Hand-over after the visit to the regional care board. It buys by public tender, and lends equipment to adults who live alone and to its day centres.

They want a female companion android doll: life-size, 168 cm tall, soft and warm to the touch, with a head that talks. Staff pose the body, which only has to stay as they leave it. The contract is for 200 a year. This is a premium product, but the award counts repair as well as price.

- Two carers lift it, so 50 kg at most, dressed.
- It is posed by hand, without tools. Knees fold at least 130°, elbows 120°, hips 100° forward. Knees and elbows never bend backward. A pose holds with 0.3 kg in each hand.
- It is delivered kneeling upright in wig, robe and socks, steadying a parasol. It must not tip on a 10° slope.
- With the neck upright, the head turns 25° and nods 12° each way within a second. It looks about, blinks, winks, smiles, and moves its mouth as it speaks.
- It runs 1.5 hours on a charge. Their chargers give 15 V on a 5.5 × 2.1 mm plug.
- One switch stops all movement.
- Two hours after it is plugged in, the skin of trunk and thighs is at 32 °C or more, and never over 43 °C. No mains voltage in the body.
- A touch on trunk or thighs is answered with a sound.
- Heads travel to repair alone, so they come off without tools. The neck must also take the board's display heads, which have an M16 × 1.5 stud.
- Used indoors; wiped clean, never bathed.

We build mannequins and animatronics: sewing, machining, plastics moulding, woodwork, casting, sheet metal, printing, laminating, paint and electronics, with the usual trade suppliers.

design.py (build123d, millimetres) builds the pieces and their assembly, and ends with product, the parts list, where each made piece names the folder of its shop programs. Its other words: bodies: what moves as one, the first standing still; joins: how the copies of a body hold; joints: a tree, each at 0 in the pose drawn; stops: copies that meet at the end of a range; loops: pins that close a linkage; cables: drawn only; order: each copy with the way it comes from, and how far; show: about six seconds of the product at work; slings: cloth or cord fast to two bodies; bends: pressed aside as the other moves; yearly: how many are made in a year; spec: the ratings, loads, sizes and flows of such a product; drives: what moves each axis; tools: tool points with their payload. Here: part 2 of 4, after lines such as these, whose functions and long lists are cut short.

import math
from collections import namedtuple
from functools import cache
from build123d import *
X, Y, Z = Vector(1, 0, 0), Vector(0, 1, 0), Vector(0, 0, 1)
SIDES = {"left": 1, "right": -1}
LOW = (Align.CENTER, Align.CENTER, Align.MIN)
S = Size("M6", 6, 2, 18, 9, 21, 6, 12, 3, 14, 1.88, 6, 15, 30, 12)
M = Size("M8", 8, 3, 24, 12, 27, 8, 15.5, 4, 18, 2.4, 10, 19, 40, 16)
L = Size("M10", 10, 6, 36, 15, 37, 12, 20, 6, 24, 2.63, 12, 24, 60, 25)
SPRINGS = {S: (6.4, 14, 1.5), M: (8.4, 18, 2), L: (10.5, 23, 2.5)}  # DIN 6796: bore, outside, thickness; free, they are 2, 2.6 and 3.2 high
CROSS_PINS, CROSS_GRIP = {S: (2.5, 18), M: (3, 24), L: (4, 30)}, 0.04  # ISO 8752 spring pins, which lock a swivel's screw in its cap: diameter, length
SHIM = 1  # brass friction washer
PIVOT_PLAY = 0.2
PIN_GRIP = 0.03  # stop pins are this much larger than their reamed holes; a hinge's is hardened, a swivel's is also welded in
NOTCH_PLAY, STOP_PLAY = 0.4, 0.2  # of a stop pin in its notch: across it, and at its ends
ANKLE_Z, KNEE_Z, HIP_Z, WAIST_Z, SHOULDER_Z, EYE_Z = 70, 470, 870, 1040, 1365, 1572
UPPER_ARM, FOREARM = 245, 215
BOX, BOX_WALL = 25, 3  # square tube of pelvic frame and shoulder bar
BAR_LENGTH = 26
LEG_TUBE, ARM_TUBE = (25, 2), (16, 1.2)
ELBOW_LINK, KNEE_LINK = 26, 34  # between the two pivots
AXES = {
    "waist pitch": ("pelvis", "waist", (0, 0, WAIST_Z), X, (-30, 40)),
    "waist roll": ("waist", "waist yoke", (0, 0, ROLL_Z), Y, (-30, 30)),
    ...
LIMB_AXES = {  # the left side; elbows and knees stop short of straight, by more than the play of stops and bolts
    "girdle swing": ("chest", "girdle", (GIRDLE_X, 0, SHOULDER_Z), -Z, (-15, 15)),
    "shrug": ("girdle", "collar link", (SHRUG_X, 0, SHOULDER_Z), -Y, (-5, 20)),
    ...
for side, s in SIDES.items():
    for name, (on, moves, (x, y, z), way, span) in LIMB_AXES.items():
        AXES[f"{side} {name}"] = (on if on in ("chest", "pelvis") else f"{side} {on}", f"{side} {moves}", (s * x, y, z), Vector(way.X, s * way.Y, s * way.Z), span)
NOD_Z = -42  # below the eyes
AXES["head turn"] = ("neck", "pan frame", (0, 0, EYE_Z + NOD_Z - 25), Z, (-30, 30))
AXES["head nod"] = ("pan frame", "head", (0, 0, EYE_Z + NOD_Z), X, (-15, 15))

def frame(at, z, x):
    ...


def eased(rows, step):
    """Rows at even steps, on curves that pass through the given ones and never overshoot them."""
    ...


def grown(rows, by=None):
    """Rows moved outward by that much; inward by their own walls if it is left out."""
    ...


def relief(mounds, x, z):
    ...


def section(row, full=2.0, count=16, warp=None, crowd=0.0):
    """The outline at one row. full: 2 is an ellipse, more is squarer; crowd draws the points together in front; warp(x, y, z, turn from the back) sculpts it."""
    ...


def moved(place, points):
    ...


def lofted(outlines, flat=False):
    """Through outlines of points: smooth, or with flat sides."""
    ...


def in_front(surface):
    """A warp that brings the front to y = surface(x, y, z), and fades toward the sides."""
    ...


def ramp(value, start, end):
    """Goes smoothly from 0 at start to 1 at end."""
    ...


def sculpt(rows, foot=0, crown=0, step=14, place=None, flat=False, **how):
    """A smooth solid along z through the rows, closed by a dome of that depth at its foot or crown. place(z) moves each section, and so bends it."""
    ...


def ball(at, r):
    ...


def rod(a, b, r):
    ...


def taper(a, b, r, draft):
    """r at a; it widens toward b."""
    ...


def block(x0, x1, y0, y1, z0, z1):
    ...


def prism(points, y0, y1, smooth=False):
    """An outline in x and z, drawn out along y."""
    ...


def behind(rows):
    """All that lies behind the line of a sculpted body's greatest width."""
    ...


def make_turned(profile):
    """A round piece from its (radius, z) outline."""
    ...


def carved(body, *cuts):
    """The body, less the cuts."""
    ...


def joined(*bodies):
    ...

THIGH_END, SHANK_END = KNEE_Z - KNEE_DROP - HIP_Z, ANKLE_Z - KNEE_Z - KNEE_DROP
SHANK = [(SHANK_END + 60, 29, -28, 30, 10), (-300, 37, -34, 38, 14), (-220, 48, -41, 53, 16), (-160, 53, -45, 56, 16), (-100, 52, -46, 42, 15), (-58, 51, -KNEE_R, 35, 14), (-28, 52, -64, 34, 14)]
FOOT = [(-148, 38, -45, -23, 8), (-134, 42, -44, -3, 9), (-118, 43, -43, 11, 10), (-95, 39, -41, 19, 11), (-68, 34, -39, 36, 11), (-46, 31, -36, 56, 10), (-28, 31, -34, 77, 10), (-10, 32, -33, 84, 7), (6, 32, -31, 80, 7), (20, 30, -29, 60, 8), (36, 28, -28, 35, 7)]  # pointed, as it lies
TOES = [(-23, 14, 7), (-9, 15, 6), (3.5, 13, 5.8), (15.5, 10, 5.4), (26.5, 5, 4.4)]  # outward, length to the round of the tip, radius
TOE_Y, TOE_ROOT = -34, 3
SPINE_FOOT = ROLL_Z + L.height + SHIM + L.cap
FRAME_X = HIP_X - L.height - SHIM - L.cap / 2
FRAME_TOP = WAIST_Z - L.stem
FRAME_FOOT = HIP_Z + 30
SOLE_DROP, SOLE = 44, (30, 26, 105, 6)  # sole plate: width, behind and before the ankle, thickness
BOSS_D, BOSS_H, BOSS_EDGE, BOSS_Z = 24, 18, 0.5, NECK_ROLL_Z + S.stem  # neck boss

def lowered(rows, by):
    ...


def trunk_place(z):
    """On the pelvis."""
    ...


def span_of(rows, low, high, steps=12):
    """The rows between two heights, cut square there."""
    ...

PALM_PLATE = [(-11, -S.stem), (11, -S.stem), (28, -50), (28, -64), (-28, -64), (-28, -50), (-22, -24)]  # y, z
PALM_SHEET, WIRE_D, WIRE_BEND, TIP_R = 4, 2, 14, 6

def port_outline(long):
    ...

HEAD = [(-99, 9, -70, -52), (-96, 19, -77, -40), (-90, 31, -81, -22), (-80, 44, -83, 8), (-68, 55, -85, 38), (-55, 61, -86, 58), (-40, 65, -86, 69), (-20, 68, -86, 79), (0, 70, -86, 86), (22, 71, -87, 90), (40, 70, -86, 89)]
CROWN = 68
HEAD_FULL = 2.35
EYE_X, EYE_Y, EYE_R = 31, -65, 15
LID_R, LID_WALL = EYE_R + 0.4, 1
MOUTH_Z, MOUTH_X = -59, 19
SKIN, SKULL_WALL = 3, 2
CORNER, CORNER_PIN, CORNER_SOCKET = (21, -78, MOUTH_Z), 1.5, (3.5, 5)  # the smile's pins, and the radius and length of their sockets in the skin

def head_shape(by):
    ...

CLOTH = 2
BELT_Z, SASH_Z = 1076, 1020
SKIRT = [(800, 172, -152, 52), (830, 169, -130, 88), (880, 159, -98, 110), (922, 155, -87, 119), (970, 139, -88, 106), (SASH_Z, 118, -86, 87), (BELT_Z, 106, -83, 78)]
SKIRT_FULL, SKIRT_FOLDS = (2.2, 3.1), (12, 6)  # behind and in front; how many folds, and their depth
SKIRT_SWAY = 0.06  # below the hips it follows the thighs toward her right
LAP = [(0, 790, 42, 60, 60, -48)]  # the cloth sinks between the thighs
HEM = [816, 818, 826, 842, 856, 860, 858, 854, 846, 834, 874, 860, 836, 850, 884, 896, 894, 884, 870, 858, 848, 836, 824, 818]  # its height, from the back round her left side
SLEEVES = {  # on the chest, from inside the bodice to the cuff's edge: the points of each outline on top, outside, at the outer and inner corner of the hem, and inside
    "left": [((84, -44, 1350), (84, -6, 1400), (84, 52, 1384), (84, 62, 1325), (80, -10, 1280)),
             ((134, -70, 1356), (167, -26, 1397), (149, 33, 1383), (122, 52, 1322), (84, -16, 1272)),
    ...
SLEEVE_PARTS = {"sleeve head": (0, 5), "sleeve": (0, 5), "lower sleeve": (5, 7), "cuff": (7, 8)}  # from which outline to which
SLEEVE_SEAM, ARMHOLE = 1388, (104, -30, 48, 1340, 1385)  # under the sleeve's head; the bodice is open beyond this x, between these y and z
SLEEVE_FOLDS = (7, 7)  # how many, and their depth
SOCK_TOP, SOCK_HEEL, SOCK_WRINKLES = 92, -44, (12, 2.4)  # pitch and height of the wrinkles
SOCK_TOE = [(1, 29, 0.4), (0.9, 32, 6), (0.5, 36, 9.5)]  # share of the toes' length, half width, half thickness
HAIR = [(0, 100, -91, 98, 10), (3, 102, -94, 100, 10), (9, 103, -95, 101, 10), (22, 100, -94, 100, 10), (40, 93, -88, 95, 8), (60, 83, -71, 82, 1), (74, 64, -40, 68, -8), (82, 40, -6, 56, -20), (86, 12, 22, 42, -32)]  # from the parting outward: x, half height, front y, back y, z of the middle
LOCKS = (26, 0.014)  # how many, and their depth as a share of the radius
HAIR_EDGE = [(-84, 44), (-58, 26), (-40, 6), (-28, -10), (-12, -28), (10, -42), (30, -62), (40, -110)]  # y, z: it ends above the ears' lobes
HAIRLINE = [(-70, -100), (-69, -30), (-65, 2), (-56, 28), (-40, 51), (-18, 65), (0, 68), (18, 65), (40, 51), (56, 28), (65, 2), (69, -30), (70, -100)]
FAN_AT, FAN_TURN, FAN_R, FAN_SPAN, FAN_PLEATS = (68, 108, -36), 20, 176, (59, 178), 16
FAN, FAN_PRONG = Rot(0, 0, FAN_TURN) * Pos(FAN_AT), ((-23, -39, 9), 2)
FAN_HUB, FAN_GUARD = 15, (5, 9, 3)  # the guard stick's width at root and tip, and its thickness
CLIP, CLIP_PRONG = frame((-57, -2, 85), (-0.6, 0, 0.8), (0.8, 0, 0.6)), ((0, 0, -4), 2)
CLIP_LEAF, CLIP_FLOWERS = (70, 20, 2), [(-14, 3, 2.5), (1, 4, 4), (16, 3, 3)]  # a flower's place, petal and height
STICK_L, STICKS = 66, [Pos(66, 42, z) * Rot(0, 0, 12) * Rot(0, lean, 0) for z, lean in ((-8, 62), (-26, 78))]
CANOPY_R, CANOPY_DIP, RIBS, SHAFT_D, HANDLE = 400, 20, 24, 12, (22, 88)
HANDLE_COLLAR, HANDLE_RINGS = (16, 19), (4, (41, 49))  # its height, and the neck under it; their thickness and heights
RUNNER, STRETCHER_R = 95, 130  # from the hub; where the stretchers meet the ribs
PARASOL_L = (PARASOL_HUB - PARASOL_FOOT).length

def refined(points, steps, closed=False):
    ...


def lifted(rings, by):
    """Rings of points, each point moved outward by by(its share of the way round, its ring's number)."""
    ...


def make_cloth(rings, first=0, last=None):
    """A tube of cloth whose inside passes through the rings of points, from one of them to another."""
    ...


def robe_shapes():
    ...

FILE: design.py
def skirt_ring(heights):
    """The inside of the skirt, at a height for each step of the way round."""
    rows, points = eased(grown(SKIRT, -CLOTH), 0.5), []
    for k, z in enumerate(heights):
        ahead = ramp(-math.cos(2 * math.pi * k / len(heights)), -0.5, 0.3) * ramp(z, 960, 850)
        row = z, *min(rows, key=lambda row: abs(row[0] - z))[1:]
        point = section(row, SKIRT_FULL[0] + (SKIRT_FULL[1] - SKIRT_FULL[0]) * ahead, len(heights), in_front(lambda x, y, z: y - relief(LAP, x, z)))[k]
        points.append(Vector(*moved(trunk_place(z), [point])) + X * SKIRT_SWAY * (z - 900) * (z < 900))
    return points


def make_robe_skirt():
    hem, steps, (folds, deep) = [p.Z for p in refined([Vector(40 * k, 0, z) for k, z in enumerate([*HEM, HEM[0]])], 2)[:-1]], 7, SKIRT_FOLDS
    rings = [skirt_ring([SASH_Z + (z - SASH_Z) * r / steps for z in hem]) for r in range(steps + 1)]
    return make_cloth(lifted(rings, lambda share, r: deep * ramp(r, 0, 4) * ramp(abs(share - 0.5), 0.3, 0.1) * math.sin(math.pi * folds * share + r / 5) ** 2))


def make_robe_sash():
    steps = 4
    rings = [skirt_ring([BELT_Z + (SASH_Z - BELT_Z) * r / steps] * 2 * len(HEM)) for r in range(steps + 1)]
    return make_cloth(lifted(rings, lambda share, r: CLOTH * (r % 2)))


@cache
def sleeve_rings(side):
    def outline(top, outside, outer_hem, inner_hem, inside):
        middle = (outside + inside) / 2
        def between(a, b, bulge):
            return (a + b) / 2 + (a + b - middle * 2) * bulge
        belly = (outside - inside) * 0.06
        return refined([top, between(top, outside, 0.2), outside, (outside + outer_hem) / 2 + belly, outer_hem, between(outer_hem, inner_hem, 0.02), inner_hem, (inside + inner_hem) / 2 - belly, inside, between(inside, top, 0.2)], 3, True)

    folds, deep = SLEEVE_FOLDS
    rings = [list(points) for points in zip(*(refined(list(column), 2) for column in zip(*(outline(*map(Vector, row)) for row in SLEEVES[side]))))]
    return lifted(rings, lambda share, r: deep * ramp(r, 2, 6) * (1 - 0.6 * ramp(r, 9, 14)) * ramp(min(share, 1 - share), 0.02, 0.12) * ramp(abs(share - 0.36), 0.02, 0.16) * abs(math.sin(math.pi * folds * share + r / 3)) ** 3)


def make_robe_sleeve(side, part):
    first, last = SLEEVE_PARTS[part]
    tube = make_cloth(sleeve_rings(side), 2 * first, 2 * last)
    return carved(tube, *([] if first else [block(-300, 300, -300, 300, SLEEVE_SEAM, 0 if part == "sleeve head" else EYE_Z), robe_shapes()[0]]))


def make_sock_foot(side):
    """About the ankle; the toes show through it."""
    def over_toes(share):
        def warp(x, y, z, _):
            toe = [math.exp(-((x - x0) / r) ** 2 * 1.4) for x0, _, r in TOES]
            reach = sum(w * (long + r) for w, (_, long, r) in zip(toe, TOES)) / sum(toe) + 5 * max(toe) - 3
            return SIDES[side] * x, TOE_Y + (y - TOE_Y) * (1 - 0.3 * share * (1 - max(toe))), z - share * reach
        return warp

    rows = [((FOOT[0][0], half, TOE_Y - thick, TOE_Y + thick), share) for share, half, thick in SOCK_TOE] + [(row, 0) for row in span_of(FOOT, FOOT[0][0], SOCK_HEEL, 8)]
    return make_cloth([[Vector(p) for p in section(row, 2.15, 48, over_toes(share))] for row, share in rows])


def make_sock_leg():
    pitch, high = SOCK_WRINKLES
    rings = [[Vector(p) for p in section(row, 2.15)] for row in span_of(FOOT + lowered(SHANK, -SHANK_END), SOCK_HEEL, SOCK_TOP, 44)]
    heights = [points[0].Z for points in rings]
    return make_cloth(lifted(rings, lambda share, r: high * ramp(heights[r], 16, 40) * math.sin(math.pi * heights[r] / pitch + 0.9 * math.sin(2 * math.pi * share + heights[r] / 17)) ** 2))


def locks(count, deep, y0):
    """A warp that ribs an outline."""
    return lambda x, y, z, turn: ((k := 1 + deep * math.cos(count * turn)) * x, y0 + k * (y - y0), z)


def make_wig_cap():
    """Two halves, combed from the parting to behind the ears."""
    half = lofted([[(x, y, row[4] + up) for up, y, x in section(row, 2.3, 4 * LOCKS[0], locks(*LOCKS, (row[2] + row[3]) / 2))] for row in eased(HAIR, 7)])
    room = sculpt([(-110, 46, -70, 50), (-80, 54, -80, 62), (-45, 66, -86, 74), *HEAD[-3:]], 0, CROWN, 8, full=HEAD_FULL, count=24)
    line = Edge.make_spline([(-100, y, z) for y, z in HAIR_EDGE])
    edge = Solid.extrude(Face(Wire([line, *Wire.make_polygon([line @ 1, (-100, -120, HAIR_EDGE[-1][1]), (-100, -120, HAIR_EDGE[0][1]), line @ 0], close=False).edges()])), X * 200)
    pins = FAN * rod((0, 0, 0), *FAN_PRONG), CLIP * make_hair_clip(), *(at * make_hair_stick() for at in STICKS)
    return carved(joined(half, half.mirror(Plane.YZ)), prism(HAIRLINE, -120, -22, True), edge, room, *pins)


def make_hair_clip():
    """A leaf with three flowers."""
    long, wide, thick = CLIP_LEAF
    with BuildPart() as clip:
        with BuildSketch():
            Ellipse(long / 2, wide / 2)
        extrude(amount=thick)
        for x, petal, high in CLIP_FLOWERS:
            with BuildSketch(Plane.XY.offset(thick)), Locations((x, 0)):
                Circle(petal)
                with PolarLocations(1.3 * petal, 5):
                    Circle(petal * 0.85)
            extrude(amount=high)
            add(Pos(x, 0, thick + high) * make_turned([(0, 0), (petal * 0.7, 0), (petal * 0.6, petal * 0.5), (petal * 0.3, petal * 0.8), (0, petal * 0.8)]))
        add(rod((0, 0, 0), *CLIP_PRONG))
    return clip.part


def make_fan_guard():
    """Along x from the fan's hub, beside its last pleat."""
    root, tip, thick = FAN_GUARD
    with BuildPart() as guard:
        with BuildSketch(Plane.XZ):
            Polygon((FAN_HUB, 0), (FAN_HUB, -root), (FAN_R * 0.75, -tip), (FAN_R + 3, -tip + 2), (FAN_R + 3, 0), align=None)
        extrude(amount=thick / 2, both=True)
    return guard.part


def make_fan():
    """Pleated, in the plane of x and z."""
    turns = [math.radians(FAN_SPAN[0] + (FAN_SPAN[1] - FAN_SPAN[0]) * k / (2 * FAN_PLEATS)) for k in range(2 * FAN_PLEATS + 1)]

    def zigzag(r):
        points = [Vector(r * math.cos(a), r / 50 * (k % 2), r * math.sin(a)) for k, a in enumerate(turns)]
        return [points, [p + Y for p in points]]

    (a, b), (c, d) = zigzag(12), zigzag(FAN_R)
    with BuildPart() as fan:
        add(Solid.make_loft([Wire.make_polygon([a[k], c[k], d[k], b[k]]) for k in range(len(turns))], ruled=True))
        add([rod((0, -1, 0), (0, 2.5, 0), FAN_HUB), rod((0, 0, 0), *FAN_PRONG)])
    return fan.part


def make_hair_stick():
    return make_turned([(0, 0), (2, 0), (3, STICK_L - 1), (2, STICK_L), (0, STICK_L)])


def make_parasol_canopy():
    def cone(z, *reach):
        return Solid.make_loft([Wire.make_polygon([Vector(r, 0, z - CANOPY_DIP * r / CANOPY_R).rotate(Axis.Z, 360 * k / RIBS) for k in range(RIBS)]) for r in reach], ruled=True)

    return carved(cone(1, 8, CANOPY_R - 5), cone(0, 7, CANOPY_R))


def make_parasol_frame():
    """Shaft, hub, runner, ribs and stretchers; the hub's top is the origin."""
    knee_z = -CANOPY_DIP * STRETCHER_R / CANOPY_R
    with BuildPart() as stick:
        with BuildSketch(Plane.XZ):
            Polygon((0, -7 * CANOPY_DIP / CANOPY_R), (6.9, -7 * CANOPY_DIP / CANOPY_R), (18, -4), (18, -20), (SHAFT_D / 2, -26), (SHAFT_D / 2, 10 - RUNNER), (16, 10 - RUNNER), (16, -RUNNER - 8), (12, -RUNNER - 22), (SHAFT_D / 2, -RUNNER - 22), (SHAFT_D / 2, HANDLE[1] - PARASOL_L), (0, HANDLE[1] - PARASOL_L), align=None)
        revolve(axis=Axis.Z)
    with BuildPart() as rib:
        with BuildSketch(Plane.XZ):
            Polygon((16, -CANOPY_DIP * 16 / CANOPY_R - 0.1), (16, -9), (STRETCHER_R - 8, knee_z - 4), (14.5, 5 - RUNNER), (14.5, -RUNNER), (STRETCHER_R + 2, knee_z - 6), (CANOPY_R, -CANOPY_DIP - 4), (CANOPY_R, -CANOPY_DIP - 0.1), align=None)
        extrude(amount=1.7, both=True)
    with BuildPart() as parasol:
        add(stick.part)
        with PolarLocations(0, RIBS):
            add(rib.part)
    return parasol.part


def make_parasol_handle():
    """A barrel with two rings round its middle, and a collar at its top."""
    (d, long), (collar, neck), (ring_d, ring_zs) = HANDLE, HANDLE_COLLAR, HANDLE_RINGS
    with BuildPart() as handle:
        with BuildSketch(Plane.XZ):
            with BuildLine():
                Spline((d / 2, 0), (d / 2 + 0.3, long * 0.3), (d / 2, long * 0.6), (neck / 2, long - collar))
                Polyline((neck / 2, long - collar), (d / 2, long - collar + 2), (d / 2, long - 2), (d / 2 - 2, long), (0, long), (0, 0), (d / 2, 0))
            make_face()
            with Locations(*[(d / 2 - ring_d / 6, z) for z in ring_zs]):
                Circle(ring_d / 2)
        revolve(axis=Axis.Z)
        fillet(handle.edges().filter_by(GeomType.CIRCLE).sort_by(Axis.Z)[0], 2)
    return handle.part


# ---------------------------------------------------------------- skeleton pieces
# A tongue or plate seats on the square end of its tube's slot, and is TIG-welded along both flanks and across that end.
ARM_SLOT, LEG_SLOT = (20, 20), (28, 30)  # pivot to the tube's end, depth of the tube's slot
SLOT_PLAY, BUSH_EDGE = 0.4, 0.3
TAP_RELIEF = 7  # in the shrug tongue's end, where drill and tap run out of the cap that is welded on it
TONGUES = {  # size, angles of the stem to the yoke, length and width of the stem
    "Waist pitch tongue": (L, AXES["waist pitch"][4], L.stem, L.washer),
    "Waist roll tongue": (L, AXES["waist roll"][4], L.stem, L.washer),
    "Hip tongue": (L, [a - 90 for a in LIMB_AXES["hip roll"][4]], sum(LEG_SLOT), LEG_TUBE[0] + 5),
    "Girdle tongue": (M, LIMB_AXES["girdle swing"][4], M.stem, M.washer),
    "Shrug tongue": (M, LIMB_AXES["shrug"][4], M.stem, 26),
    "Shoulder tongue": (M, [a - 90 for a in LIMB_AXES["shoulder roll"][4]], sum(ARM_SLOT), ARM_TUBE[0] + 5),
    "Ankle tongue": (M, LIMB_AXES["ankle pitch"][4], SOLE_DROP, 2 * M.half),
    "Wrist and neck tongue": (S, LIMB_AXES["wrist bend"][4], S.stem, S.washer),
    "Neck roll tongue": (S, AXES["neck roll"][4], S.stem, BOSS_D - 2 * BOSS_EDGE),
}
LINKS = {"Elbow link": (S, ELBOW_LINK, LIMB_AXES["upper elbow"][4]), "Knee link": (L, KNEE_LINK, LIMB_AXES["upper knee"][4])}
CAPS = {"Spine cap": (L, AXES["waist twist"][4]), "Shoulder cap": (M, LIMB_AXES["shoulder pitch"][4]), "Arm cap": (S, LIMB_AXES["arm twist"][4]),
        "Thigh cap": (L, LIMB_AXES["thigh twist"][4]), "Shank cap": (M, LIMB_AXES["ankle swivel"][4])}
TUBES = {  # section, length, slot width and depth
    "Spine tube": (LEG_TUBE, SHOULDER_Z - BOX / 2 - SPINE_FOOT, None),
    "Upper arm tube": (ARM_TUBE, UPPER_ARM - ARM_SLOT[0] - ELBOW_LINK / 2 - S.height - SHIM - S.cap, (M.tongue + SLOT_PLAY, ARM_SLOT[1])),
    "Forearm tube": (ARM_TUBE, FOREARM - ELBOW_LINK / 2 - 2 * S.height - SHIM - S.cap, None),
    "Thigh tube": (LEG_TUBE, HIP_Z - KNEE_Z - LEG_SLOT[0] - KNEE_LINK / 2 - L.height - SHIM - L.cap, (L.tongue + SLOT_PLAY, LEG_SLOT[1])),
    "Shank tube": (LEG_TUBE, KNEE_Z - ANKLE_Z - KNEE_LINK / 2 - L.height - M.height - SHIM - M.cap, None),
}
BARS = {"Shoulder bar": BAR_LENGTH, "Pelvic bar": 2 * FRAME_X + BOX, "Pelvic post": FRAME_TOP - BOX - FRAME_FOOT}
BOX_R = 4
POST_SLOT = (L.cap + SLOT_PLAY, BOX)  # width and depth, through the front and back walls of the pelvic post
HIP_PIN_TURN = 90  # the hip plate's cross pin lies across its stem
NECK_THREAD, LOCK_THREAD, FINE = 16, 20, 1.5  # M16 x 1.5 doll neck thread, M20 x 1.5 for the lock nut
NECK_DEPTH, NECK_RELIEF = 12, (13.8, 3)
SQUARE, SQUARE_R, SQUARE_PLAY = 8, 0.5, 0.2


def track(size):
    return size.head - size.pin / 2


def ear_r(size):
    return size.pin / 2 + size.cheek


def make_yoke(size, swivels):
    """About its pivot, which lies along y; the base is at -z. One that swivels has a bolt hole in its base, and an ear for its stop pin."""
    t, outside = size.cheek, size.gap / 2 + size.cheek
    with BuildPart() as yoke:
        with BuildSketch(Plane.YZ):
            with Locations((0, -size.height)):
                RectangleRounded(2 * outside, 3 * size.height, 2 * t, align=(Align.CENTER, Align.MIN))
            with Locations((0, t - size.height)):
                RectangleRounded(size.gap, 4 * size.height, t, align=(Align.CENTER, Align.MIN), mode=Mode.SUBTRACT)
        extrude(amount=size.half + 1, both=True)
        with BuildSketch(Plane.XZ):
            Circle(size.half)
            Rectangle(2 * size.half, size.height + 1, align=(Align.CENTER, Align.MAX))
            Circle((size.bolt + PIVOT_PLAY) / 2, mode=Mode.SUBTRACT)
            with Locations((0, -track(size))):
                Circle((size.pin - PIN_GRIP) / 2, mode=Mode.SUBTRACT)
        extrude(amount=outside + 1, both=True, mode=Mode.INTERSECT)
        if swivels:
            with BuildSketch(Plane.XY.offset(-size.height)):
                SlotCenterPoint((track(size) / 2, 0), (track(size), 0), 2 * ear_r(size))
            extrude(amount=t)
            with BuildSketch(Plane.XY.offset(-size.height)):
                Circle((size.bolt + PIVOT_PLAY) / 2)
                with Locations((track(size), 0)):
                    Circle((size.pin - PIN_GRIP) / 2)
            extrude(amount=t, mode=Mode.SUBTRACT)
    return yoke.part


def notch(size, first, last):
    """The way of a stop pin from one angle to the other, open at the rim."""
    r, half = track(size), size.pin / 2 + NOTCH_PLAY
    back = math.degrees((NOTCH_PLAY - STOP_PLAY) / r)
    first, last = first + back, last - back

    def at(angle, out, along=0):
        return Vector(r + out, along).rotate(Axis.Z, angle)

    mid, corner = (first + last) / 2, half * math.sqrt(0.5)
    return Face(Wire([
        Edge.make_three_point_arc(at(first, -half), at(mid, -half), at(last, -half)),
        Edge.make_three_point_arc(at(last, -half), at(last, -corner, corner), at(last, 0, half)),
        Edge.make_line(at(last, 0, half), at(last, half + 1, half)),
        Edge.make_three_point_arc(at(last, half + 1, half), at(mid, half + 1.5), at(first, half + 1, -half)),
        Edge.make_line(at(first, half + 1, -half), at(first, 0, -half)),
        Edge.make_three_point_arc(at(first, 0, -half), at(first, -corner, -corner), at(first, -half)),
    ]))


def make_tongue(name):
    size, (low, high), stem, wide = TONGUES[name]
    with BuildPart() as tongue:
        with BuildSketch():
            Circle(size.head)
            Rectangle(stem, wide, align=(Align.MIN, Align.CENTER))
            add(notch(size, 180 - high, 180 - low), mode=Mode.SUBTRACT)
            Circle((size.bolt + PIVOT_PLAY) / 2, mode=Mode.SUBTRACT)
            if name == "Shrug tongue":
                with Locations((stem, 0)):
                    SlotOverall(2 * TAP_RELIEF, size.bolt + 1, mode=Mode.SUBTRACT)
        extrude(amount=size.tongue)
    return tongue.part


def make_link(name):
    size, pitch, (low, high) = LINKS[name]
    with BuildPart() as link:
        with BuildSketch():
            SlotCenterPoint((pitch / 2, 0), (pitch, 0), 2 * size.head)
            add([notch(size, 180 - high, 180 - low), Pos(pitch, 0) * notch(size, low, high)], mode=Mode.SUBTRACT)
            with Locations((0, 0), (pitch, 0)):
                Circle((size.bolt + PIVOT_PLAY) / 2, mode=Mode.SUBTRACT)
        extrude(amount=size.tongue)
    return link.part


def cross_hole(size):
    """From the rim of a cap at -x, through the screw."""
    d, long = CROSS_PINS[size]
    return frame((-size.head - 1, 0, size.cap / 2), X, Y) * make_turned([(0, 0), (d / 2, 0), (d / 2, long + 1.5), (0, long + 1.5 + 0.3 * d)])


def make_cap(name):
    size, (low, high) = CAPS[name]
    with BuildPart() as cap:
        with BuildSketch():
            Circle(size.head)
            add(notch(size, (low - high) / 2, (high - low) / 2), mode=Mode.SUBTRACT)
            Circle(size.bolt / 2, mode=Mode.SUBTRACT)
        extrude(amount=size.cap)
        add(cross_hole(size), mode=Mode.SUBTRACT)
    return cap.part


def make_hip_plate():
    """A cap with a stem that goes up into the slot of the pelvic post."""
    low, high = LIMB_AXES["hip pitch"][4]
    with BuildPart() as plate:
        with BuildSketch():
            Circle(L.head)
            Rectangle(FRAME_FOOT - HIP_Z + POST_SLOT[1], BOX + 5, align=(Align.MIN, Align.CENTER))
            add(notch(L, 180 - high, 180 - low), mode=Mode.SUBTRACT)
            Circle(L.bolt / 2, mode=Mode.SUBTRACT)
        extrude(amount=L.cap)
        add(Rot(0, 0, HIP_PIN_TURN) * cross_hole(L), mode=Mode.SUBTRACT)
    return plate.part


def make_ring(outside, bore, long, edge=0.0):
    with BuildPart() as sleeve:
        Cylinder(outside / 2, long, align=LOW)
        Cylinder(bore / 2, long, align=LOW, mode=Mode.SUBTRACT)
        if edge:
            chamfer(sleeve.edges().filter_by(GeomType.CIRCLE).group_by(SortBy.RADIUS)[-1], edge)
    return sleeve.part


def bush_length(size):
    return (size.gap - size.tongue) / 2


def make_friction_bush(size):
    return make_ring(size.washer, size.bolt + PIVOT_PLAY, bush_length(size), BUSH_EDGE)


def make_friction_washer(size):
    return make_ring(size.washer, size.bolt + 2 * PIVOT_PLAY, SHIM)


def make_tube(name):
    """From z = 0 upward; the slot is at the top."""
    (d, wall), long, slot = TUBES[name]
    with BuildPart() as tube:
        with BuildSketch():
            Circle(d / 2)
            Circle(d / 2 - wall, mode=Mode.SUBTRACT)
        extrude(amount=long)
        if slot:
            with BuildSketch(Plane.XZ), Locations((0, long)):
                Rectangle(*slot, align=(Align.CENTER, Align.MAX))
            extrude(amount=d, both=True, mode=Mode.SUBTRACT)
    return tube.part


def make_bar(name):
    with BuildPart() as bar:
        with BuildSketch():
            RectangleRounded(BOX, BOX, BOX_R)
            RectangleRounded(BOX - 2 * BOX_WALL, BOX - 2 * BOX_WALL, BOX_R - BOX_WALL, mode=Mode.SUBTRACT)
        extrude(amount=BARS[name])
        if name == "Pelvic post":
            with BuildSketch(Plane.XZ):
                Rectangle(*POST_SLOT, align=(Align.CENTER, Align.MIN))
            extrude(amount=BOX, both=True, mode=Mode.SUBTRACT)
    return bar.part


def make_palm_plate():
    with BuildPart() as plate:
        with BuildSketch():
            Polygon(*PALM_PLATE[::-1], align=None)
        extrude(amount=PALM_SHEET)
    return plate.part


def make_sole_plate():
    wide, behind, before, thick = SOLE
    with BuildPart() as plate:
        with BuildSketch(), Locations((0, (behind - before) / 2)):
            RectangleRounded(wide, behind + before, 10)
        extrude(amount=thick)
    return plate.part


def make_neck_boss():
    """It stands on the end of the neck's tongue, and is tapped for the coupling bolt."""
    return make_ring(BOSS_D, NECK_THREAD, BOSS_H, BOSS_EDGE)


# ---------------------------------------------------------------- standard parts
HEXAGON = {4: (7, 2.8, 3.2), 6: (10, 4, 5.2), 8: (13, 5.3, 6.8), 10: (16, 6.4, 8.4)}  # across flats, head, nut
BUTTON = {3: (5.7, 1.65, 2), 4: (7.6, 2.2, 2.5), 6: (10.5, 3.3, 4), 8: (14, 4.4, 5), 10: (17.5, 5.5, 6)}  # head, its height, key
PAN = {2: (4, 1.6), 2.2: (4.2, 1.8), 2.9: (5.5, 2.4), 3: (5.6, 2.4), 3.5: (6.7, 2.9)}


def make_hexagon_bolt(d, long):
    with BuildPart() as bolt:
        with BuildSketch():
            RegularPolygon(HEXAGON[d][0] / 2, 6, major_radius=False)
        extrude(amount=HEXAGON[d][1])
        Cylinder(d / 2, long, align=(Align.CENTER, Align.CENTER, Align.MAX))
    return bolt.part


def make_nut(d, flats=None, high=None):
    with BuildPart() as nut:
        with BuildSketch():
            RegularPolygon((flats or HEXAGON[d][0]) / 2, 6, major_radius=False)
            Circle(d / 2, mode=Mode.SUBTRACT)
        extrude(amount=high or HEXAGON[d][2])
    return nut.part


def make_button_screw(d, long):
    head, high, key = BUTTON[d]
    with BuildPart() as screw:
        add(make_turned([(0, -long), (d / 2, -long), (d / 2, 0), (head / 2, 0), (head / 2, high * 0.2), (head * 0.42, high * 0.65), (key * 0.68, high), (0, high)]))
        with BuildSketch(Plane.XY.offset(high)):
            RegularPolygon(key / 2, 6, major_radius=False)
        extrude(amount=-0.7 * high, mode=Mode.SUBTRACT)
    return screw.part


def make_swivel_screw(size):
    """It is drilled across, together with its cap, once the joint is set."""
    with BuildPart() as screw:
        add(make_button_screw(size.bolt, size.short))
        with Locations(Pos(0, 0, -size.cone - 2 * SHIM - size.cheek - size.cap / 2) * Rot(0, 90, 0)):
            Cylinder(CROSS_PINS[size][0] / 2, 2 * size.bolt, mode=Mode.SUBTRACT)
    return screw.part


def make_spring_pin(d, long):
    with BuildPart() as pin:
        add(make_ring(d + CROSS_GRIP, 0.6 * d, long, d / 10))
        Box(d, d / 8, long, align=(Align.MIN, Align.CENTER, Align.MIN), mode=Mode.SUBTRACT)
    return pin.part


def make_pan_screw(d, long, pointed=True):
    head, high = PAN[d]
    with BuildPart() as screw:
        add(make_turned([(0, -long), (d * (0.1 if pointed else 0.4), -long), (d / 2, d * (0.8 if pointed else 0.1) - long), (d / 2, 0), (head / 2, 0), (head / 2, high * 0.55), (head / 3, high), (0, high)]))
        with BuildSketch(Plane.XY.offset(high)):
            Rectangle(d, d / 4)
            Rectangle(d / 4, d)
        extrude(amount=-high / 2, mode=Mode.SUBTRACT)
    return screw.part


def make_spring_washer(size):
    """As it is set."""
    bore, outside, thick = SPRINGS[size]
    return make_turned([(bore / 2, size.cone - thick), (outside / 2 - 1.5, 0), (outside / 2, 0), (outside / 2, thick), (bore / 2 + 2, size.cone), (bore / 2, size.cone)])


def make_pin(d, long):
    return make_turned([(0, 0), (d / 2 - 0.3, 0), (d / 2, 0.3), (d / 2, long - 0.3), (d / 2 - 0.3, long), (0, long)])


def make_slab(x, y, z, corner=1.0):
    with BuildPart() as slab:
        with BuildSketch():
            RectangleRounded(x, y, corner)
        extrude(amount=z)
    return slab.part


# ---------------------------------------------------------------- head mechanism, about the middle of the head at eye level
Servo = namedtuple("Servo", "long wide ears ear pitch across hole up down ahead boss collar spline teeth rise screw")
MICRO = Servo(22.8, 12.2, 32.3, 2.5, 27.8, 0, 2.1, 6.8, 15.9, 6.1, 11.6, 4, 4.8, 21, 3, 2)
STRONG = MICRO._replace(down=17.9)

STANDARD = Servo(40.4, 20, 54.5, 2.5, 49.5, 10, 4.4, 10, 26.7, 10.1, 13, 1.6, 5.9, 25, 3.8, 3)
TOOTH, SPLINE_GAP, SPLINE_GRIP = 0.35, 0.4, 0.015  # depth of the spline's teeth; between a hub and the servo's collar; a pushed-on hub is this much tight
GLUE_GAP = 0.15  # round what is bonded into a printed seat; the epoxy takes up the print's scatter
RUN_GAP = 0.15  # round a pin in a printed bore
HUB, HUB_HOLES = (20, 3, 8, 4.5), 14  # disc horn: diameter and thickness of disc and boss; circle of its four M3 holes
HORN_T, HORN_HOLES, HORN_Z = 1.5, (10, 14), 14.25
LINK_D, LINK_HOLE, LINK_BEND, LINK_STEP, LINK_TAIL = 1, 1.15, 1.5, 2.5, 2  # Z-bent wire links
LEVER_T = 1.6
# coupling and pan-tilt unit
COUPLING_Z, COUPLING_H = BOSS_Z + BOSS_H - EYE_Z, 12.5
SHAFT_Z = COUPLING_Z + COUPLING_H
FLANGE, SHAFT_STEP, JOURNAL, SQUARE_L = (17.5, 3), (12, 10), (10.01, 25.5), 10  # diameter, height above the coupling bolt; the journal is tight in its bearings
CLIP_GROOVE = (9.6, 22, 1.1)
LOCK_NUT, NUT_LIP = (26, 8, 6), 12.5  # diameter, below and above the coupling bolt's top; the bore of its lip
TURN_BEARING, NOD_BEARING = (10, 19, 5), (4, 13, 5)  # 6800, 624
BEARING_Z = (SHAFT_Z + SHAFT_STEP[1], SHAFT_Z + CLIP_GROOVE[1] - TURN_BEARING[2])
TURN_Z = SHAFT_Z + JOURNAL[1] + SPLINE_GAP + STANDARD.collar + STANDARD.up
NOD_X, IDLER_X, SPACER_L, ARM_T = 38, -42, 4.5, 4.5
HUB_X = NOD_X + STANDARD.up + STANDARD.collar + SPLINE_GAP
HUB_SEAT = 5
PAN_FLOOR = (-70.5, -66.5)
# head frame
DECK_Z, DECK_T = 21, 3
DECK_TOP = DECK_Z + DECK_T
DECK = [(30, -52), (48, -38), (54.5, -12), (54.5, 12), (44, 44), (31, 61)]
PANEL_Y, PANEL = 58, [(20, -18), (31, 6), (31, 24), (22, 56)]
SKULL_SCREW, COVER_SCREW = (51, -36, 29), (26, PANEL_Y + DECK_T, 14)  # where the bosses seat on the frame
BOSS_R, BOSS_FLOOR, LUG_L, DRAFT, SKULL_FOOT = 4.6, 2.5, 10, 1, -57
EYE_HOLE = [(-25, 0), (-18, 15), (0, 19), (16, 13), (21, 0), (16, -14), (0, -19), (-18, -16)]  # outward, up
BEAM_Y, BEAM_Z = (-33, -28), (-52, -47)
BOARD, BOARD_CORNER, BOARD_AT, BOARD_HOLES = (98, 56, 1.6), 3, (0, -14, 49), (90, 34)
HEADER_Y, NECK_PLUG_H = -21, 17  # the row of servo plugs on the board; height of a neck servo's plug in its socket
NECK_SOCKETS = {"head turn": (20, HEADER_Y), "head nod": (30, HEADER_Y)}  # Molex Nano-Fit 105309, 3 poles, keyed and latched: a face servo's plug doesn't go in
HEADERS = {name: (8 * k - 28, HEADER_Y) for k, name in enumerate(("jaw", "smile", "eye pan", "right lid", "left lid", "eye tilt"))} | NECK_SOCKETS
PLUGS = {"battery": (-33, 21), "switch": (-12, 22), "lamp": (2, 22), "computer": (32, 23)}
COMPUTER, COMPUTER_AT, COMPUTER_HOLES = (66, 44, 1.6), (0, 31, 16), (59, 37)
BATTERY, BATTERY_AT = (52, 34, 30), (0, 39, DECK_TOP)
SPEAKER, SPEAKER_AT = (28, 5), (-14, -7, DECK_Z)
SCREEN, SCREEN_Z = (35, 27, 3), 39
ANTENNA, ANTENNA_AT = (8, 26, 0.6), (36, 27, DECK_TOP)
PANEL_HOLES = {"switch": (-9, -4, 12), "jack": (10, -4, 8), "lamp": (9, 12, 3), "microphone": (-9, 12, 6)}  # x, z, diameter
CABLE_SLOTS = [(-36, 12), (36, -8)]
# eyes
EYE_PIN, EYE_PIN_L, EYE_PIN_X, POST_X = 3, 12, 0.5, (3.3, 6.2)
LID_X, LID_EDGE, LID_BACK, LID_SPAN = 10, 12, 62, (-16, 29)
EYE_BACK, EYE_PLUG, IRIS_Y = -4, (16, 3), -13.3
EYE_POST, POST_PLAY, POST_WASHER, EYE_LEVER_Z, TIE_R, PAN_R = 4.4, RUN_GAP, (6, 2.7, 0.5), -3.2, 13, 19
SERVO_Z = DECK_TOP + MICRO.wide / 2 + 0.1
LID_SERVO_Y, TILT_SERVO_Y, PAN_SERVO_Y = -39, -3, EYE_Y + PAN_R + HORN_HOLES[1]
# mouth
JAW_AT, JAW_X, JAW_T, JAW_HOLE, JAW_SERVO = (-22, -58), 24, 3, (-46, -61), (-22, -4)
LIP = (-86.5, -66)
SMILE_AT, SMILE_X, BAIL_R = (-50, -67), 3, 3
BAIL = Vector(0, CORNER[1] + 9, CORNER[2])  # the middle of its bar
SMILE_ARM = BAIL - Vector(0, *SMILE_AT)

SERVOS = {  # size, body, place
    "head turn": (STANDARD, "pan frame", frame((0, 0, TURN_Z), -Z, -Y)),
    "head nod": (STANDARD, "pan frame", frame((NOD_X, 0, NOD_Z), X, -Z)),
    "jaw": (MICRO, "head", frame((-JAW_X - HORN_Z, *JAW_SERVO), X, -Z)),
    "smile": (STRONG, "head", frame((SMILE_X, *SMILE_AT), X, -Z)),
    "left lid": (MICRO, "head", frame((LID_X + HORN_Z, LID_SERVO_Y, SERVO_Z), -X, -Y)),
    "right lid": (MICRO, "head", frame((-LID_X - HORN_Z, LID_SERVO_Y, SERVO_Z), X, -Y)),
    "eye tilt": (MICRO, "head", frame((HORN_Z, TILT_SERVO_Y, SERVO_Z), -X, -Y)),
    "eye pan": (MICRO, "eye cradle", frame((0, PAN_SERVO_Y, EYE_LEVER_Z - HORN_Z), Z, -X)),
}


def crank(servo_y):
    """Lever and horn stand square to their link, and make a parallelogram."""
    return Vector(0, -SERVO_Z, servo_y - EYE_Y).normalized() * HORN_HOLES[0]


LINK_LENGTHS = {
    "Lid link": math.hypot(LID_SERVO_Y - EYE_Y, SERVO_Z), "Tilt link": math.hypot(TILT_SERVO_Y - EYE_Y, SERVO_Z), "Pan link": EYE_X, "Eye tie": 2 * EYE_X,
    "Jaw link": math.dist((JAW_SERVO[0] - HORN_HOLES[0], JAW_SERVO[1]), JAW_HOLE),
}


def ear_holes(servo):
    mid = servo.ahead - servo.long / 2
    return [(mid + way * servo.pitch / 2, y) for way in (-1, 1) for y in sorted({-servo.across / 2, servo.across / 2})]


def spline_outline(servo, play=0.0):
    return [tuple(Vector(servo.spline / 2 + play - TOOTH * (k % 2), 0).rotate(Axis.Z, 180 * k / servo.teeth))[:2] for k in range(2 * servo.teeth)]


def spline_socket(servo, play=-SPLINE_GRIP):
    """In the servo's own frame: the room for its spline."""
    return Solid.extrude(Face(Wire.make_polygon([(x, y, servo.up + servo.collar) for x, y in spline_outline(servo, play)])), (0, 0, servo.rise))


def make_servo_case(servo):
    mid = servo.ahead - servo.long / 2
    with BuildPart() as case:
        with BuildSketch(Plane.XY.offset(-servo.down)), Locations((mid, 0)):
            RectangleRounded(servo.long, servo.wide, 0.6)
        extrude(amount=servo.up + servo.down)
        with BuildSketch():
            with Locations((mid, 0)):
                RectangleRounded(servo.ears, servo.wide, 1)
            with Locations(*ear_holes(servo)):
                Circle(servo.hole / 2, mode=Mode.SUBTRACT)
        extrude(amount=servo.ear)
        with BuildSketch(Plane.XY.offset(servo.up)):
            Circle(servo.boss / 2)
            with Locations((-servo.boss / 2 - 1, 0)):
                Circle(servo.wide / 4)
        extrude(amount=servo.collar)
        with Locations((0, 0, servo.up + servo.collar)):
            Hole(servo.spline / 2 + 0.05, 6)
    return case.part


def make_servo_output(servo):
    seat = servo.up + servo.collar
    with BuildPart() as output:
        with Locations((0, 0, seat - 5.95)):
            Cylinder(servo.spline / 2, 5.95, align=LOW)
        add(spline_socket(servo, 0))
        with Locations((0, 0, seat + servo.rise)):
            Hole(servo.screw / 2, servo.rise + 3)
    return output.part


def make_servo_horn():
    """With its screw; the arm points along x."""
    top = HORN_Z + HORN_T / 2
    with BuildPart() as horn:
        add(make_turned([(0, top + 1), (1.8, top + 1), (1.8, top), (3.6, top), (3.6, MICRO.up + MICRO.collar + SPLINE_GAP), (0, MICRO.up + MICRO.collar + SPLINE_GAP)][::-1]))
        with BuildSketch(Plane.XY.offset(top - HORN_T)):
            SlotCenterPoint((HORN_HOLES[1] / 2, 0), (HORN_HOLES[1], 0), 3.6)
            with Locations(*[(r, 0) for r in HORN_HOLES]):
                Circle(LINK_HOLE / 2, mode=Mode.SUBTRACT)
        extrude(amount=HORN_T)
        add(spline_socket(MICRO), mode=Mode.SUBTRACT)
    return horn.part


def make_servo_hub():
    """In the servo's own frame."""
    disc, thick, boss, long = HUB
    with BuildPart() as hub:
        with Locations((0, 0, HUB_X - NOD_X)):
            Cylinder(disc / 2, thick, align=LOW)
            Cylinder(boss / 2, long, align=LOW)
            Hole(1.6)
            with PolarLocations(HUB_HOLES / 2, 4):
                Hole(1.5)
        add(spline_socket(STANDARD, 0.02), mode=Mode.SUBTRACT)
    return hub.part


def servo_seat(name, thick, under=True, rail=3):
    """A wall for a servo's ears, and its window and pilot holes."""
    servo, _, at = SERVOS[name]
    mid, z0, z1 = servo.ahead - servo.long / 2, *((-thick, 0) if under else (servo.ear, servo.ear + thick))
    wall = block(mid - servo.ears / 2 - 0.8, mid + servo.ears / 2 + 0.8, -servo.wide / 2 - rail, servo.wide / 2 + rail, z0, z1)
    window = block(mid - servo.long / 2 - 0.25, mid + servo.long / 2 + 0.25, -servo.wide / 2 - 0.1 - (rail < 1), servo.wide / 2 + 0.1 + (rail < 1), z0 - 1, z1 + 1)
    pilots = [rod((x, y, z0 - 1), (x, y, z1 + 1), 1.4 if servo is STANDARD else 0.8) for x, y in ear_holes(servo)]
    return at * carved(wall, *pilots).cut(window)


def make_wire_link(name):
    """From the hole at the origin to the hole along x."""
    long, reach = LINK_LENGTHS[name], LINK_BEND + LINK_TAIL
    with BuildPart() as link:
        with BuildLine(Plane.XZ) as path:
            FilletPolyline((-reach, -LINK_STEP), (0, -LINK_STEP), (0, LINK_STEP), (long, LINK_STEP), (long, -LINK_STEP), (long + reach, -LINK_STEP), radius=LINK_BEND)
        with BuildSketch(Plane((-reach, 0, -LINK_STEP), z_dir=X)):
            Circle(LINK_D / 2)
        sweep(path=path.wire())
    return link.part


def coupling_profile():
    r, top, (relief, wide) = NECK_THREAD / 2, LOCK_THREAD / 2, NECK_RELIEF
    return [(0, -NECK_DEPTH), (r - 1, -NECK_DEPTH), (r, 1 - NECK_DEPTH), (r, -wide), (relief / 2, -wide), (relief / 2, 0), (top - 1, 0), (top, 1), (top, COUPLING_H - 1), (top - 1, COUPLING_H), (0, COUPLING_H)]


def make_coupling_bolt():
    with BuildPart() as bolt:
        add(make_turned(coupling_profile()))
        Box(SQUARE + SQUARE_PLAY, SQUARE + SQUARE_PLAY, 4 * COUPLING_H, mode=Mode.SUBTRACT)
    return bolt.part


def shaft_profile():
    """Above the square."""
    (d, high), (step, step_z), (journal, top), (groove, groove_z, wide) = FLANGE, SHAFT_STEP, JOURNAL, CLIP_GROOVE
    return [(0, 0), (d / 2, 0), (d / 2, high), (step / 2, high), (step / 2, step_z), (journal / 2, step_z), (journal / 2, groove_z), (groove / 2, groove_z), (groove / 2, groove_z + wide), (journal / 2, groove_z + wide), (journal / 2, top - 0.5), (journal / 2 - 0.5, top), (0, top)]


SOCKET_DEPTH, SOCKET_PILOT = 5, (5.2, 7)  # the pilot hole goes deeper, to take the chips


def shaft_socket():
    """25-tooth servo spline, turned as the servo lies."""
    return [(y, -x) for x, y in spline_outline(STANDARD, -SPLINE_GRIP)]


def make_head_shaft():
    with BuildPart() as shaft:
        add(make_turned(shaft_profile()))
        with BuildSketch():
            RectangleRounded(SQUARE, SQUARE, SQUARE_R)
        extrude(amount=-SQUARE_L)
        with BuildSketch(Plane.XY.offset(JOURNAL[1])):
            Polygon(*shaft_socket(), align=None)
        extrude(amount=-SOCKET_DEPTH, mode=Mode.SUBTRACT)
        r, floor = SOCKET_PILOT[0] / 2, JOURNAL[1] - SOCKET_PILOT[1]
        add(make_turned([(0, floor - 0.6 * r), (r, floor), (r, JOURNAL[1]), (0, JOURNAL[1])]), mode=Mode.SUBTRACT)
    return shaft.part


def make_lock_nut():
    """Its grip is knurled, and drawn plain"""
    (d, below, above), bore, lip = LOCK_NUT, LOCK_THREAD / 2, NUT_LIP / 2
    return make_turned([(bore, -below), (d / 2 - 0.5, -below), (d / 2, 0.5 - below), (d / 2, above - 0.5), (d / 2 - 0.5, above), (lip, above), (lip, FLANGE[1]), (bore, FLANGE[1])])


def make_bearing_ring(sizes, outer):
    bore, outside, wide = sizes
    split = bore + (outside - bore) * 0.32
    return make_ring(outside, split + 0.04, wide) if outer else make_ring(split, bore, wide)


def make_circlip():
    with BuildPart() as clip:
        with BuildSketch():
            with Locations((0, -0.4)):
                Circle(CLIP_GROOVE[0] / 2 + 1.4)
            with Locations((0, 6.2)):
                RectangleRounded(7, 3.6, 1.2)
            Circle(CLIP_GROOVE[0] / 2, mode=Mode.SUBTRACT)
            Rectangle(1, 10, align=(Align.CENTER, Align.MIN), mode=Mode.SUBTRACT)
            with Locations((-2, 6.4), (2, 6.4)):
                Circle(0.75, mode=Mode.SUBTRACT)
        extrude(amount=1)
    return clip.part


def make_pan_frame():
    (low, high), (_, seat, wide), (_, idler, idler_w) = PAN_FLOOR, TURN_BEARING, NOD_BEARING
    ear_z = TURN_Z - STANDARD.ear
    with BuildPart() as pan:
        with BuildSketch(Plane.XY.offset(low)):
            with Locations(((NOD_X + IDLER_X) / 2, 0)):
                RectangleRounded(NOD_X - IDLER_X, 20, 2)
            with Locations((0, STANDARD.long / 2 - STANDARD.ahead)):
                Rectangle(STANDARD.wide + 1, STANDARD.ears + 1.6)
        extrude(amount=high - low)
        add(rod((0, 0, BEARING_Z[0]), (0, 0, high), seat / 2 + 3))
        add([servo_seat("head turn", ear_z - high, False, 0.5), servo_seat("head nod", 7)])
        add(block(NOD_X - 7, NOD_X, -10, 10, low, NOD_Z - 17.5))
        with BuildSketch(Plane.YZ.offset(IDLER_X)), Locations((0, NOD_Z)):
            Circle(idler / 2 + 3)
            Rectangle(idler + 3, NOD_Z - low, align=(Align.CENTER, Align.MAX))
        extrude(amount=idler_w + 2)
        for z0, z1, r in ((-90, BEARING_Z[0] + wide, seat / 2 + GLUE_GAP), (-90, high, seat / 2 - 1.2), (BEARING_Z[1], high, seat / 2 + GLUE_GAP)):
            add(rod((0, 0, z0), (0, 0, z1), r), mode=Mode.SUBTRACT)
        for deep, r in ((idler_w, idler / 2 + GLUE_GAP), (idler_w + 3, idler / 2 - 1)):
            add(rod((IDLER_X, 0, NOD_Z), (IDLER_X + deep, 0, NOD_Z), r), mode=Mode.SUBTRACT)
    return pan.part


def both_sides(half):
    return [*half, *((-x, v) for x, v in half[::-1])]


def screw_places(at, holes):
    return [Vector(at) + Vector(a * holes[0] / 2, b * holes[1] / 2) for a in (-1, 1) for b in (-1, 1)]


def make_head_frame():
    """Deck, nod arms, eye posts, mouth beam and service panel in one."""
    right_x = IDLER_X - SPACER_L - ARM_T
    with BuildPart() as chassis:
        with BuildSketch(Plane.XY.offset(DECK_Z)):
            Polygon(*both_sides(DECK), align=None)
            with Locations((0, DECK[0][1])):
                Rectangle(2 * POST_X[0], 50, mode=Mode.SUBTRACT)
            with Locations(*CABLE_SLOTS):
                SlotOverall(14, 8, rotation=90, mode=Mode.SUBTRACT)
        extrude(amount=DECK_T)
        for x in (HUB_X, right_x):  # nod arms, each with a brace to the mouth beam
            with BuildSketch(Plane.YZ.offset(x)):
                Polygon((-6.5, NOD_Z), (6.5, NOD_Z), (12, DECK_TOP), (-12, DECK_TOP), align=None)
                Polygon((BEAM_Y[0], BEAM_Z[0] + 3), (0, NOD_Z - 3), (0, NOD_Z + 10), (BEAM_Y[0], BEAM_Z[1] + 4), align=None)
                with Locations((0, NOD_Z)):
                    Circle(6.5)
            extrude(amount=ARM_T)
        hub = Vector(HUB_X, 0, NOD_Z)
        add(rod(hub, hub + X * HUB_SEAT, HUB[0] / 2 + 1.5))
        add(block(right_x + 1, HUB_X + 1, *BEAM_Y, *BEAM_Z))
        with BuildSketch(Plane.XZ.offset(-PANEL_Y)):
            Polygon(*both_sides(PANEL), align=None)
        extrude(amount=-DECK_T)
        for s in (1, -1):
            with BuildSketch(Plane.YZ.offset(min(s * x for x in POST_X))):  # eye posts
                Polygon((EYE_Y - 4, 0), (EYE_Y + 4, 0), (EYE_Y + 5, 16), (DECK[0][1] + 6, DECK_Z), (DECK[0][1] + 6, DECK_TOP), (EYE_Y - 2, DECK_TOP), align=None)
                with Locations((EYE_Y, 0)):
                    Circle(4)
            extrude(amount=POST_X[1] - POST_X[0])
            x = JAW_X - JAW_T / 2 - 0.3
            with BuildSketch(Plane.YZ.offset(min(s * x, s * (x - 7)))):  # jaw lugs
                Polygon((BEAM_Y[0], BEAM_Z[0]), (JAW_AT[0] - 3, JAW_AT[1] - 2), (JAW_AT[0] + 3, JAW_AT[1] + 2), (BEAM_Y[1], BEAM_Z[1]), align=None)
                with Locations(JAW_AT):
                    Circle(3.8)
            extrude(amount=7)
            (x, y, z), cover = SKULL_SCREW, Vector(s * COVER_SCREW[0], *COVER_SCREW[1:])
            add([block(s * (x - 5), s * (x + 3.5), y, y + LUG_L, DECK_Z, z + 3.5), rod(cover - Y * 2, cover - Y * 7.5, 3.5)])
        add([servo_seat(name, 4, False, 0.2) for name in ("left lid", "right lid", "eye tilt")])
        add([servo_seat("jaw", 4), servo_seat("smile", 4), block(SMILE_X - 4, SMILE_X, SMILE_AT[0] + 7, BEAM_Y[1], *BEAM_Z)])
        add(block(-JAW_X - HORN_Z - 4, -JAW_X - HORN_Z, JAW_SERVO[0] - 9, JAW_SERVO[0] + 9, JAW_SERVO[1] + 21.5, DECK_TOP))
        add([rod((p.X, p.Y, DECK_Z), p, 3) for p in screw_places(BOARD_AT, BOARD_HOLES)] + [rod((p.X, p.Y, DECK_TOP), p, 2.8) for p in screw_places(COMPUTER_AT, COMPUTER_HOLES)])
        add(Pos(SPEAKER_AT) * Pos(0, 0, -3) * make_ring(SPEAKER[0] + 3, SPEAKER[0] + 0.2, 4))
        holes = [rod(hub, hub + X * HUB[1], HUB[0] / 2 + RUN_GAP), rod(hub, hub + X * 9, HUB[2] / 2 + RUN_GAP), *(rod(hub + Y * y, hub + Y * y + X * 9, 1.6) for y in (HUB_HOLES / 2, -HUB_HOLES / 2))]
        holes += [rod((-60, 0, NOD_Z), (IDLER_X, 0, NOD_Z), 2.1), rod((-8, EYE_Y, 0), (8, EYE_Y, 0), EYE_PIN / 2 + GLUE_GAP)]
        holes += [rod(p + Z, p - Z * 9, 1.15) for p in screw_places(BOARD_AT, BOARD_HOLES)] + [rod(p - Z, p + Z * 7, 0.85) for p in screw_places(COMPUTER_AT, COMPUTER_HOLES)]
        holes += [rod((x, PANEL_Y - 1, z), (x, PANEL_Y + 4, z), d / 2 + 0.1) for x, z, d in PANEL_HOLES.values()] + [block(-7, 7, PANEL_Y - 1, PANEL_Y + 4, 17, 20)]
        for s in (1, -1):
            holes += [rod((s * x, y - 11, z), (s * x, y + 11, z), r) for (x, y, z), r in ((SKULL_SCREW, 1.6), (COVER_SCREW, 1.15))] + [rod((s * 12, *JAW_AT), (s * 24, *JAW_AT), 1.15)]
        add(holes, mode=Mode.SUBTRACT)
    return chassis.part


def lever_sketch(arm, hub):
    """In y and z, about the eyes' axis."""
    with BuildSketch() as lever:
        Circle(hub)
        SlotCenterPoint((arm.Y / 2, arm.Z / 2), (arm.Y, arm.Z), 4)
        with Locations((arm.Y, arm.Z)):
            Circle(LINK_HOLE / 2, mode=Mode.SUBTRACT)
    return lever.sketch


def make_eye_cradle():
    """It tilts on the eye pin, and carries both eyes and their pan servo."""
    shelf = EYE_LEVER_Z - HORN_Z
    with BuildPart() as cradle:
        with BuildSketch(Plane.XY.offset(-2)):
            with Locations((0, EYE_Y + 7.5)):
                Rectangle(2 * EYE_X + 3, 4)
            with Locations(*[(x, EYE_Y + 4) for x in (-EYE_X, 0, EYE_X)]):
                Rectangle(3, 8)
            with Locations((-EYE_X, EYE_Y), (EYE_X, EYE_Y)):
                Circle(3.7)
                Circle(EYE_POST / 2 + POST_PLAY, mode=Mode.SUBTRACT)
        extrude(amount=4)
        add(rod((0.2 - POST_X[0], EYE_Y, 0), (POST_X[0] - 0.2, EYE_Y, 0), 3.5))
        with BuildSketch(Plane.YZ.offset(-LEVER_T / 2)), Locations((EYE_Y, 0)):
            add(lever_sketch(crank(TILT_SERVO_Y), 3))
        extrude(amount=LEVER_T)
        with BuildSketch(Plane.YZ.offset(-16)):
            Polygon((EYE_Y + 6, 0.5), (PAN_SERVO_Y - 8.5, 0.5), (PAN_SERVO_Y - 8.5, shelf - 4), (PAN_SERVO_Y - 3, shelf - 4), (PAN_SERVO_Y - 3, 4.5), (EYE_Y + 6, 4.5), align=None)
        extrude(amount=4.6)
        add(servo_seat("eye pan", 4))
        add(rod((-5, EYE_Y, 0), (5, EYE_Y, 0), EYE_PIN / 2 + RUN_GAP), mode=Mode.SUBTRACT)
    return cradle.part


def make_eye_carrier():
    """About the eye's centre."""
    with BuildPart() as carrier:
        add(rod((0, EYE_BACK - EYE_PLUG[1], 0), (0, EYE_BACK, 0), EYE_PLUG[0] / 2 - 0.05))
        with BuildSketch(Plane.XY.offset(EYE_LEVER_Z - LEVER_T / 2)):
            Polygon((-3.5, EYE_BACK - 1), (3.5, EYE_BACK - 1), (2, PAN_R), (-2, PAN_R), align=None)
            with Locations((0, PAN_R)):
                Circle(2)
            with Locations((0, TIE_R), (0, PAN_R)):
                Circle(LINK_HOLE / 2, mode=Mode.SUBTRACT)
        extrude(amount=LEVER_T)
        add([rod((0, 0, EYE_LEVER_Z), (0, 0, -2 - POST_PLAY), 3.2), rod((0, 0, EYE_LEVER_Z), (0, 0, 2 + POST_PLAY), EYE_POST / 2)])
        Cylinder(0.8, 12, mode=Mode.SUBTRACT)
    return carrier.part


def make_eyeball():
    return carved(Solid.make_sphere(EYE_R, Plane.XZ) & block(-20, 20, IRIS_Y, EYE_BACK, -20, 20), rod((0, EYE_BACK - EYE_PLUG[1], 0), (0, 0, 0), EYE_PLUG[0] / 2))


def make_iris():
    return carved(Solid.make_sphere(EYE_R, Plane.XZ), block(-20, 20, IRIS_Y, 20, -20, 20))


def make_lid(side):
    """About its eye's centre, half shut."""
    s = SIDES[side]
    with BuildPart() as lid:
        with BuildSketch(Plane.XY.rotated((-LID_EDGE, 0, 0))):
            Circle(LID_R + LID_WALL)
            Circle(LID_R, mode=Mode.SUBTRACT)
            with Locations((0, -1.5)):
                Rectangle(40, 20, align=(Align.CENTER, Align.MAX), mode=Mode.INTERSECT)
        revolve(axis=Axis((0, 0, 0), (-1, 0, 0)), revolution_arc=LID_BACK - LID_EDGE)
        add(rod((s * (POST_X[1] + 0.2 - EYE_X), 0, 0), (-s * LID_R, 0, 0), 3.2))
        with BuildSketch(Plane.YZ.offset(s * (LID_X - EYE_X) - LEVER_T / 2)):
            add(lever_sketch(crank(LID_SERVO_Y), 3))
        extrude(amount=LEVER_T)
        add(rod((-s * EYE_X, 0, 0), (s * (EYE_PIN_X + EYE_PIN_L + 0.5 - EYE_X), 0, 0), EYE_PIN / 2 + RUN_GAP), mode=Mode.SUBTRACT)
    return lid.part


def make_lashes():
    with BuildPart() as lashes:
        with BuildSketch(Plane.XY.rotated((-LID_EDGE, 0, 0))):
            Circle(LID_R + LID_WALL + 4)
            Circle(LID_R + LID_WALL, mode=Mode.SUBTRACT)
            Polygon((0, 0), (-18, -22), (18, -22), align=None, mode=Mode.INTERSECT)
        revolve(axis=Axis((0, 0, 0), (-1, 0, 0)), revolution_arc=2.5)
    return lashes.part


def make_jaw_lever():
    (y, z), (lip_y, lip_z) = JAW_AT, LIP
    half = [(JAW_X + JAW_T / 2, y + 5), (JAW_X + JAW_T / 2, -62), (12, lip_y + 7), (5, lip_y), (-0.1, lip_y), (-0.1, lip_y + 11), (10, lip_y + 11), (JAW_X - JAW_T / 2, -61), (JAW_X - JAW_T / 2, y + 5)]
    with BuildPart() as jaw:
        with BuildSketch(Plane.XY.offset(-85)):
            Polygon(*half[::-1], align=None)
            mirror(about=Plane.YZ)
        extrude(amount=35)
        with BuildSketch(Plane.YZ):
            Polygon((y + 1, z + 3), (-48, -66), (-70, -68), (lip_y - 1, lip_z + 2), (lip_y - 1, lip_z - 1), (-72, -74), (-47, -73), (y + 2, z - 3), align=None)
            with Locations(JAW_AT):
                Circle(4)
                Circle(1.6, mode=Mode.SUBTRACT)
        extrude(amount=30, both=True, mode=Mode.INTERSECT)
        with BuildSketch(Plane.YZ.offset(-JAW_X - LEVER_T / 2)), Locations(JAW_HOLE):
            Circle(2.2)
            Rectangle(4.4, 8, align=(Align.CENTER, Align.MAX))
            Circle(LINK_HOLE / 2, mode=Mode.SUBTRACT)
        extrude(amount=LEVER_T)
    return jaw.part


def make_smile_bail():
    """Its sleeve is bonded on the servo's horn; its barbed pins sit in the skin, and lift both corners of the mouth."""
    x, y, z = CORNER
    horn = frame((SMILE_X + HORN_Z, *SMILE_AT), X, SMILE_ARM)
    with BuildPart() as bail:
        add(horn * block(4, SMILE_ARM.length + 1, -3.6, 3.6, -2.4, 2.4))
        add(rod(BAIL - X * (x + 2), BAIL + X * (x + 2), BAIL_R))
        for s in (1, -1):
            add([rod((s * x, BAIL.Y, z), (s * x, y + 2, z), CORNER_PIN), ball((s * x, y + 2, z), CORNER_PIN + 0.4)])
        add(horn * block(3, HORN_HOLES[1] + 2, -1.8 - GLUE_GAP, 1.8 + GLUE_GAP, -HORN_T / 2 - GLUE_GAP, HORN_T / 2 + GLUE_GAP), mode=Mode.SUBTRACT)
    return bail.part


def boss_seats(screw):
    return [Vector(s * screw[0], screw[1], screw[2]) for s in (1, -1)]


def skull_room(screw, way):
    return carved(head_shape(-SKIN - SKULL_WALL), *(taper(at, at + way * 60, BOSS_R, DRAFT) for at in boss_seats(screw)))


def skull_half(screw, way, floor, hole_r, cuts):
    """Parted where the skull is widest, with two cored screw bosses along the pull."""
    holes = [hole for at in boss_seats(screw) for hole in (rod(at - way, at + way * (floor + 1), hole_r), taper(at + way * floor, at + way * 60, BOSS_R - 1.5, DRAFT))]
    return carved(head_shape(-SKIN), skull_room(screw, way), *cuts, *holes)


def make_skull_front():
    eye_holes = [prism([(s * (EYE_X + x), z) for x, z in EYE_HOLE], -100, -38, True) for s in (1, -1)]
    return skull_half(SKULL_SCREW, -Y, 6.5, 1.15, [behind(HEAD), block(-80, 80, -100, 20, -110, SKULL_FOOT), block(-80, 80, -100, -26, -110, MOUTH_Z + 10), *eye_holes])


def make_rear_cover():
    front = block(-80, 80, -100, 100, -110, 115) - behind(HEAD)
    return skull_half(COVER_SCREW, Y, BOSS_FLOOR, 1.6, [front, block(-80, 80, -100, 100, -110, SKULL_FOOT), block(-19, 19, 50, 100, -14, 55)])


def make_board(sizes, holes, hole):
    with BuildPart() as board:
        with BuildSketch():
            RectangleRounded(*sizes[:2], BOARD_CORNER)
            with GridLocations(*holes, 2, 2):
                Circle(hole / 2, mode=Mode.SUBTRACT)
        extrude(amount=sizes[2])
    return board.part


def make_servo_board():
    return make_board(BOARD, BOARD_HOLES, 3.2)


def make_computer():
    with BuildPart() as computer:
        add(make_board(COMPUTER, COMPUTER_HOLES, 2.4))
        with Locations((0, 0, COMPUTER[2])):
            Box(40, 30, 3, align=LOW)  # shielded processor and radio
            with Locations((-26, 0), (26, 0)):
                Box(5, 22, 4.5, align=LOW)  # sockets
    return computer.part


def make_power_button():
    return make_turned([(0, -18), (4.5, -18), (4.5, -13), (6, -13), (6, 0), (7, 0), (7, 1.2), (4.2, 1.5), (4.2, 1), (0, 1)])


def make_jack():
    return make_turned([(0, -13), (3.25, -13), (3.25, -8), (4, -8), (4, 0), (5, 0), (5, 2), (2.85, 2), (2.85, -7), (1, -7), (1, 0), (0, 0)])


def make_lamp():
    with BuildPart() as lamp:
        add(make_turned([(0, 0), (1.9, 0), (1.9, 1), (1.5, 1), (1.5, 3.7), (1, 4.8), (0, 5.2)]))
        with Locations((-1.25, 0, -2), (1.25, 0, -2)):
            Box(0.5, 0.5, 4)
    return lamp.part


def make_speaker():
    d, high = SPEAKER
    return make_turned([(0, 0), (d / 2, 0), (d / 2, high), (d / 2 - 1.5, high), (4, high - 2), (0, high - 1.2)])


def make_heater_port():
    return make_turned([*port_outline(26), (4, 26), (4, 16), (0, 16)])


# ---------------------------------------------------------------- parts list
STAINLESS = {"material": "stainless steel 304", "finish": "stainless steel"}
BRASS = {"material": "brass C360", "finish": "brass"}
NYLON = {"material": "PA12", "finish": "white plastic"}
SKIN_TONE = "#f0c6ac plastic"
FLESH = {"material": "silicone", "finish": SKIN_TONE}
FOAM = {"material": "foam", "finish": "#e6dcb4 plastic"}
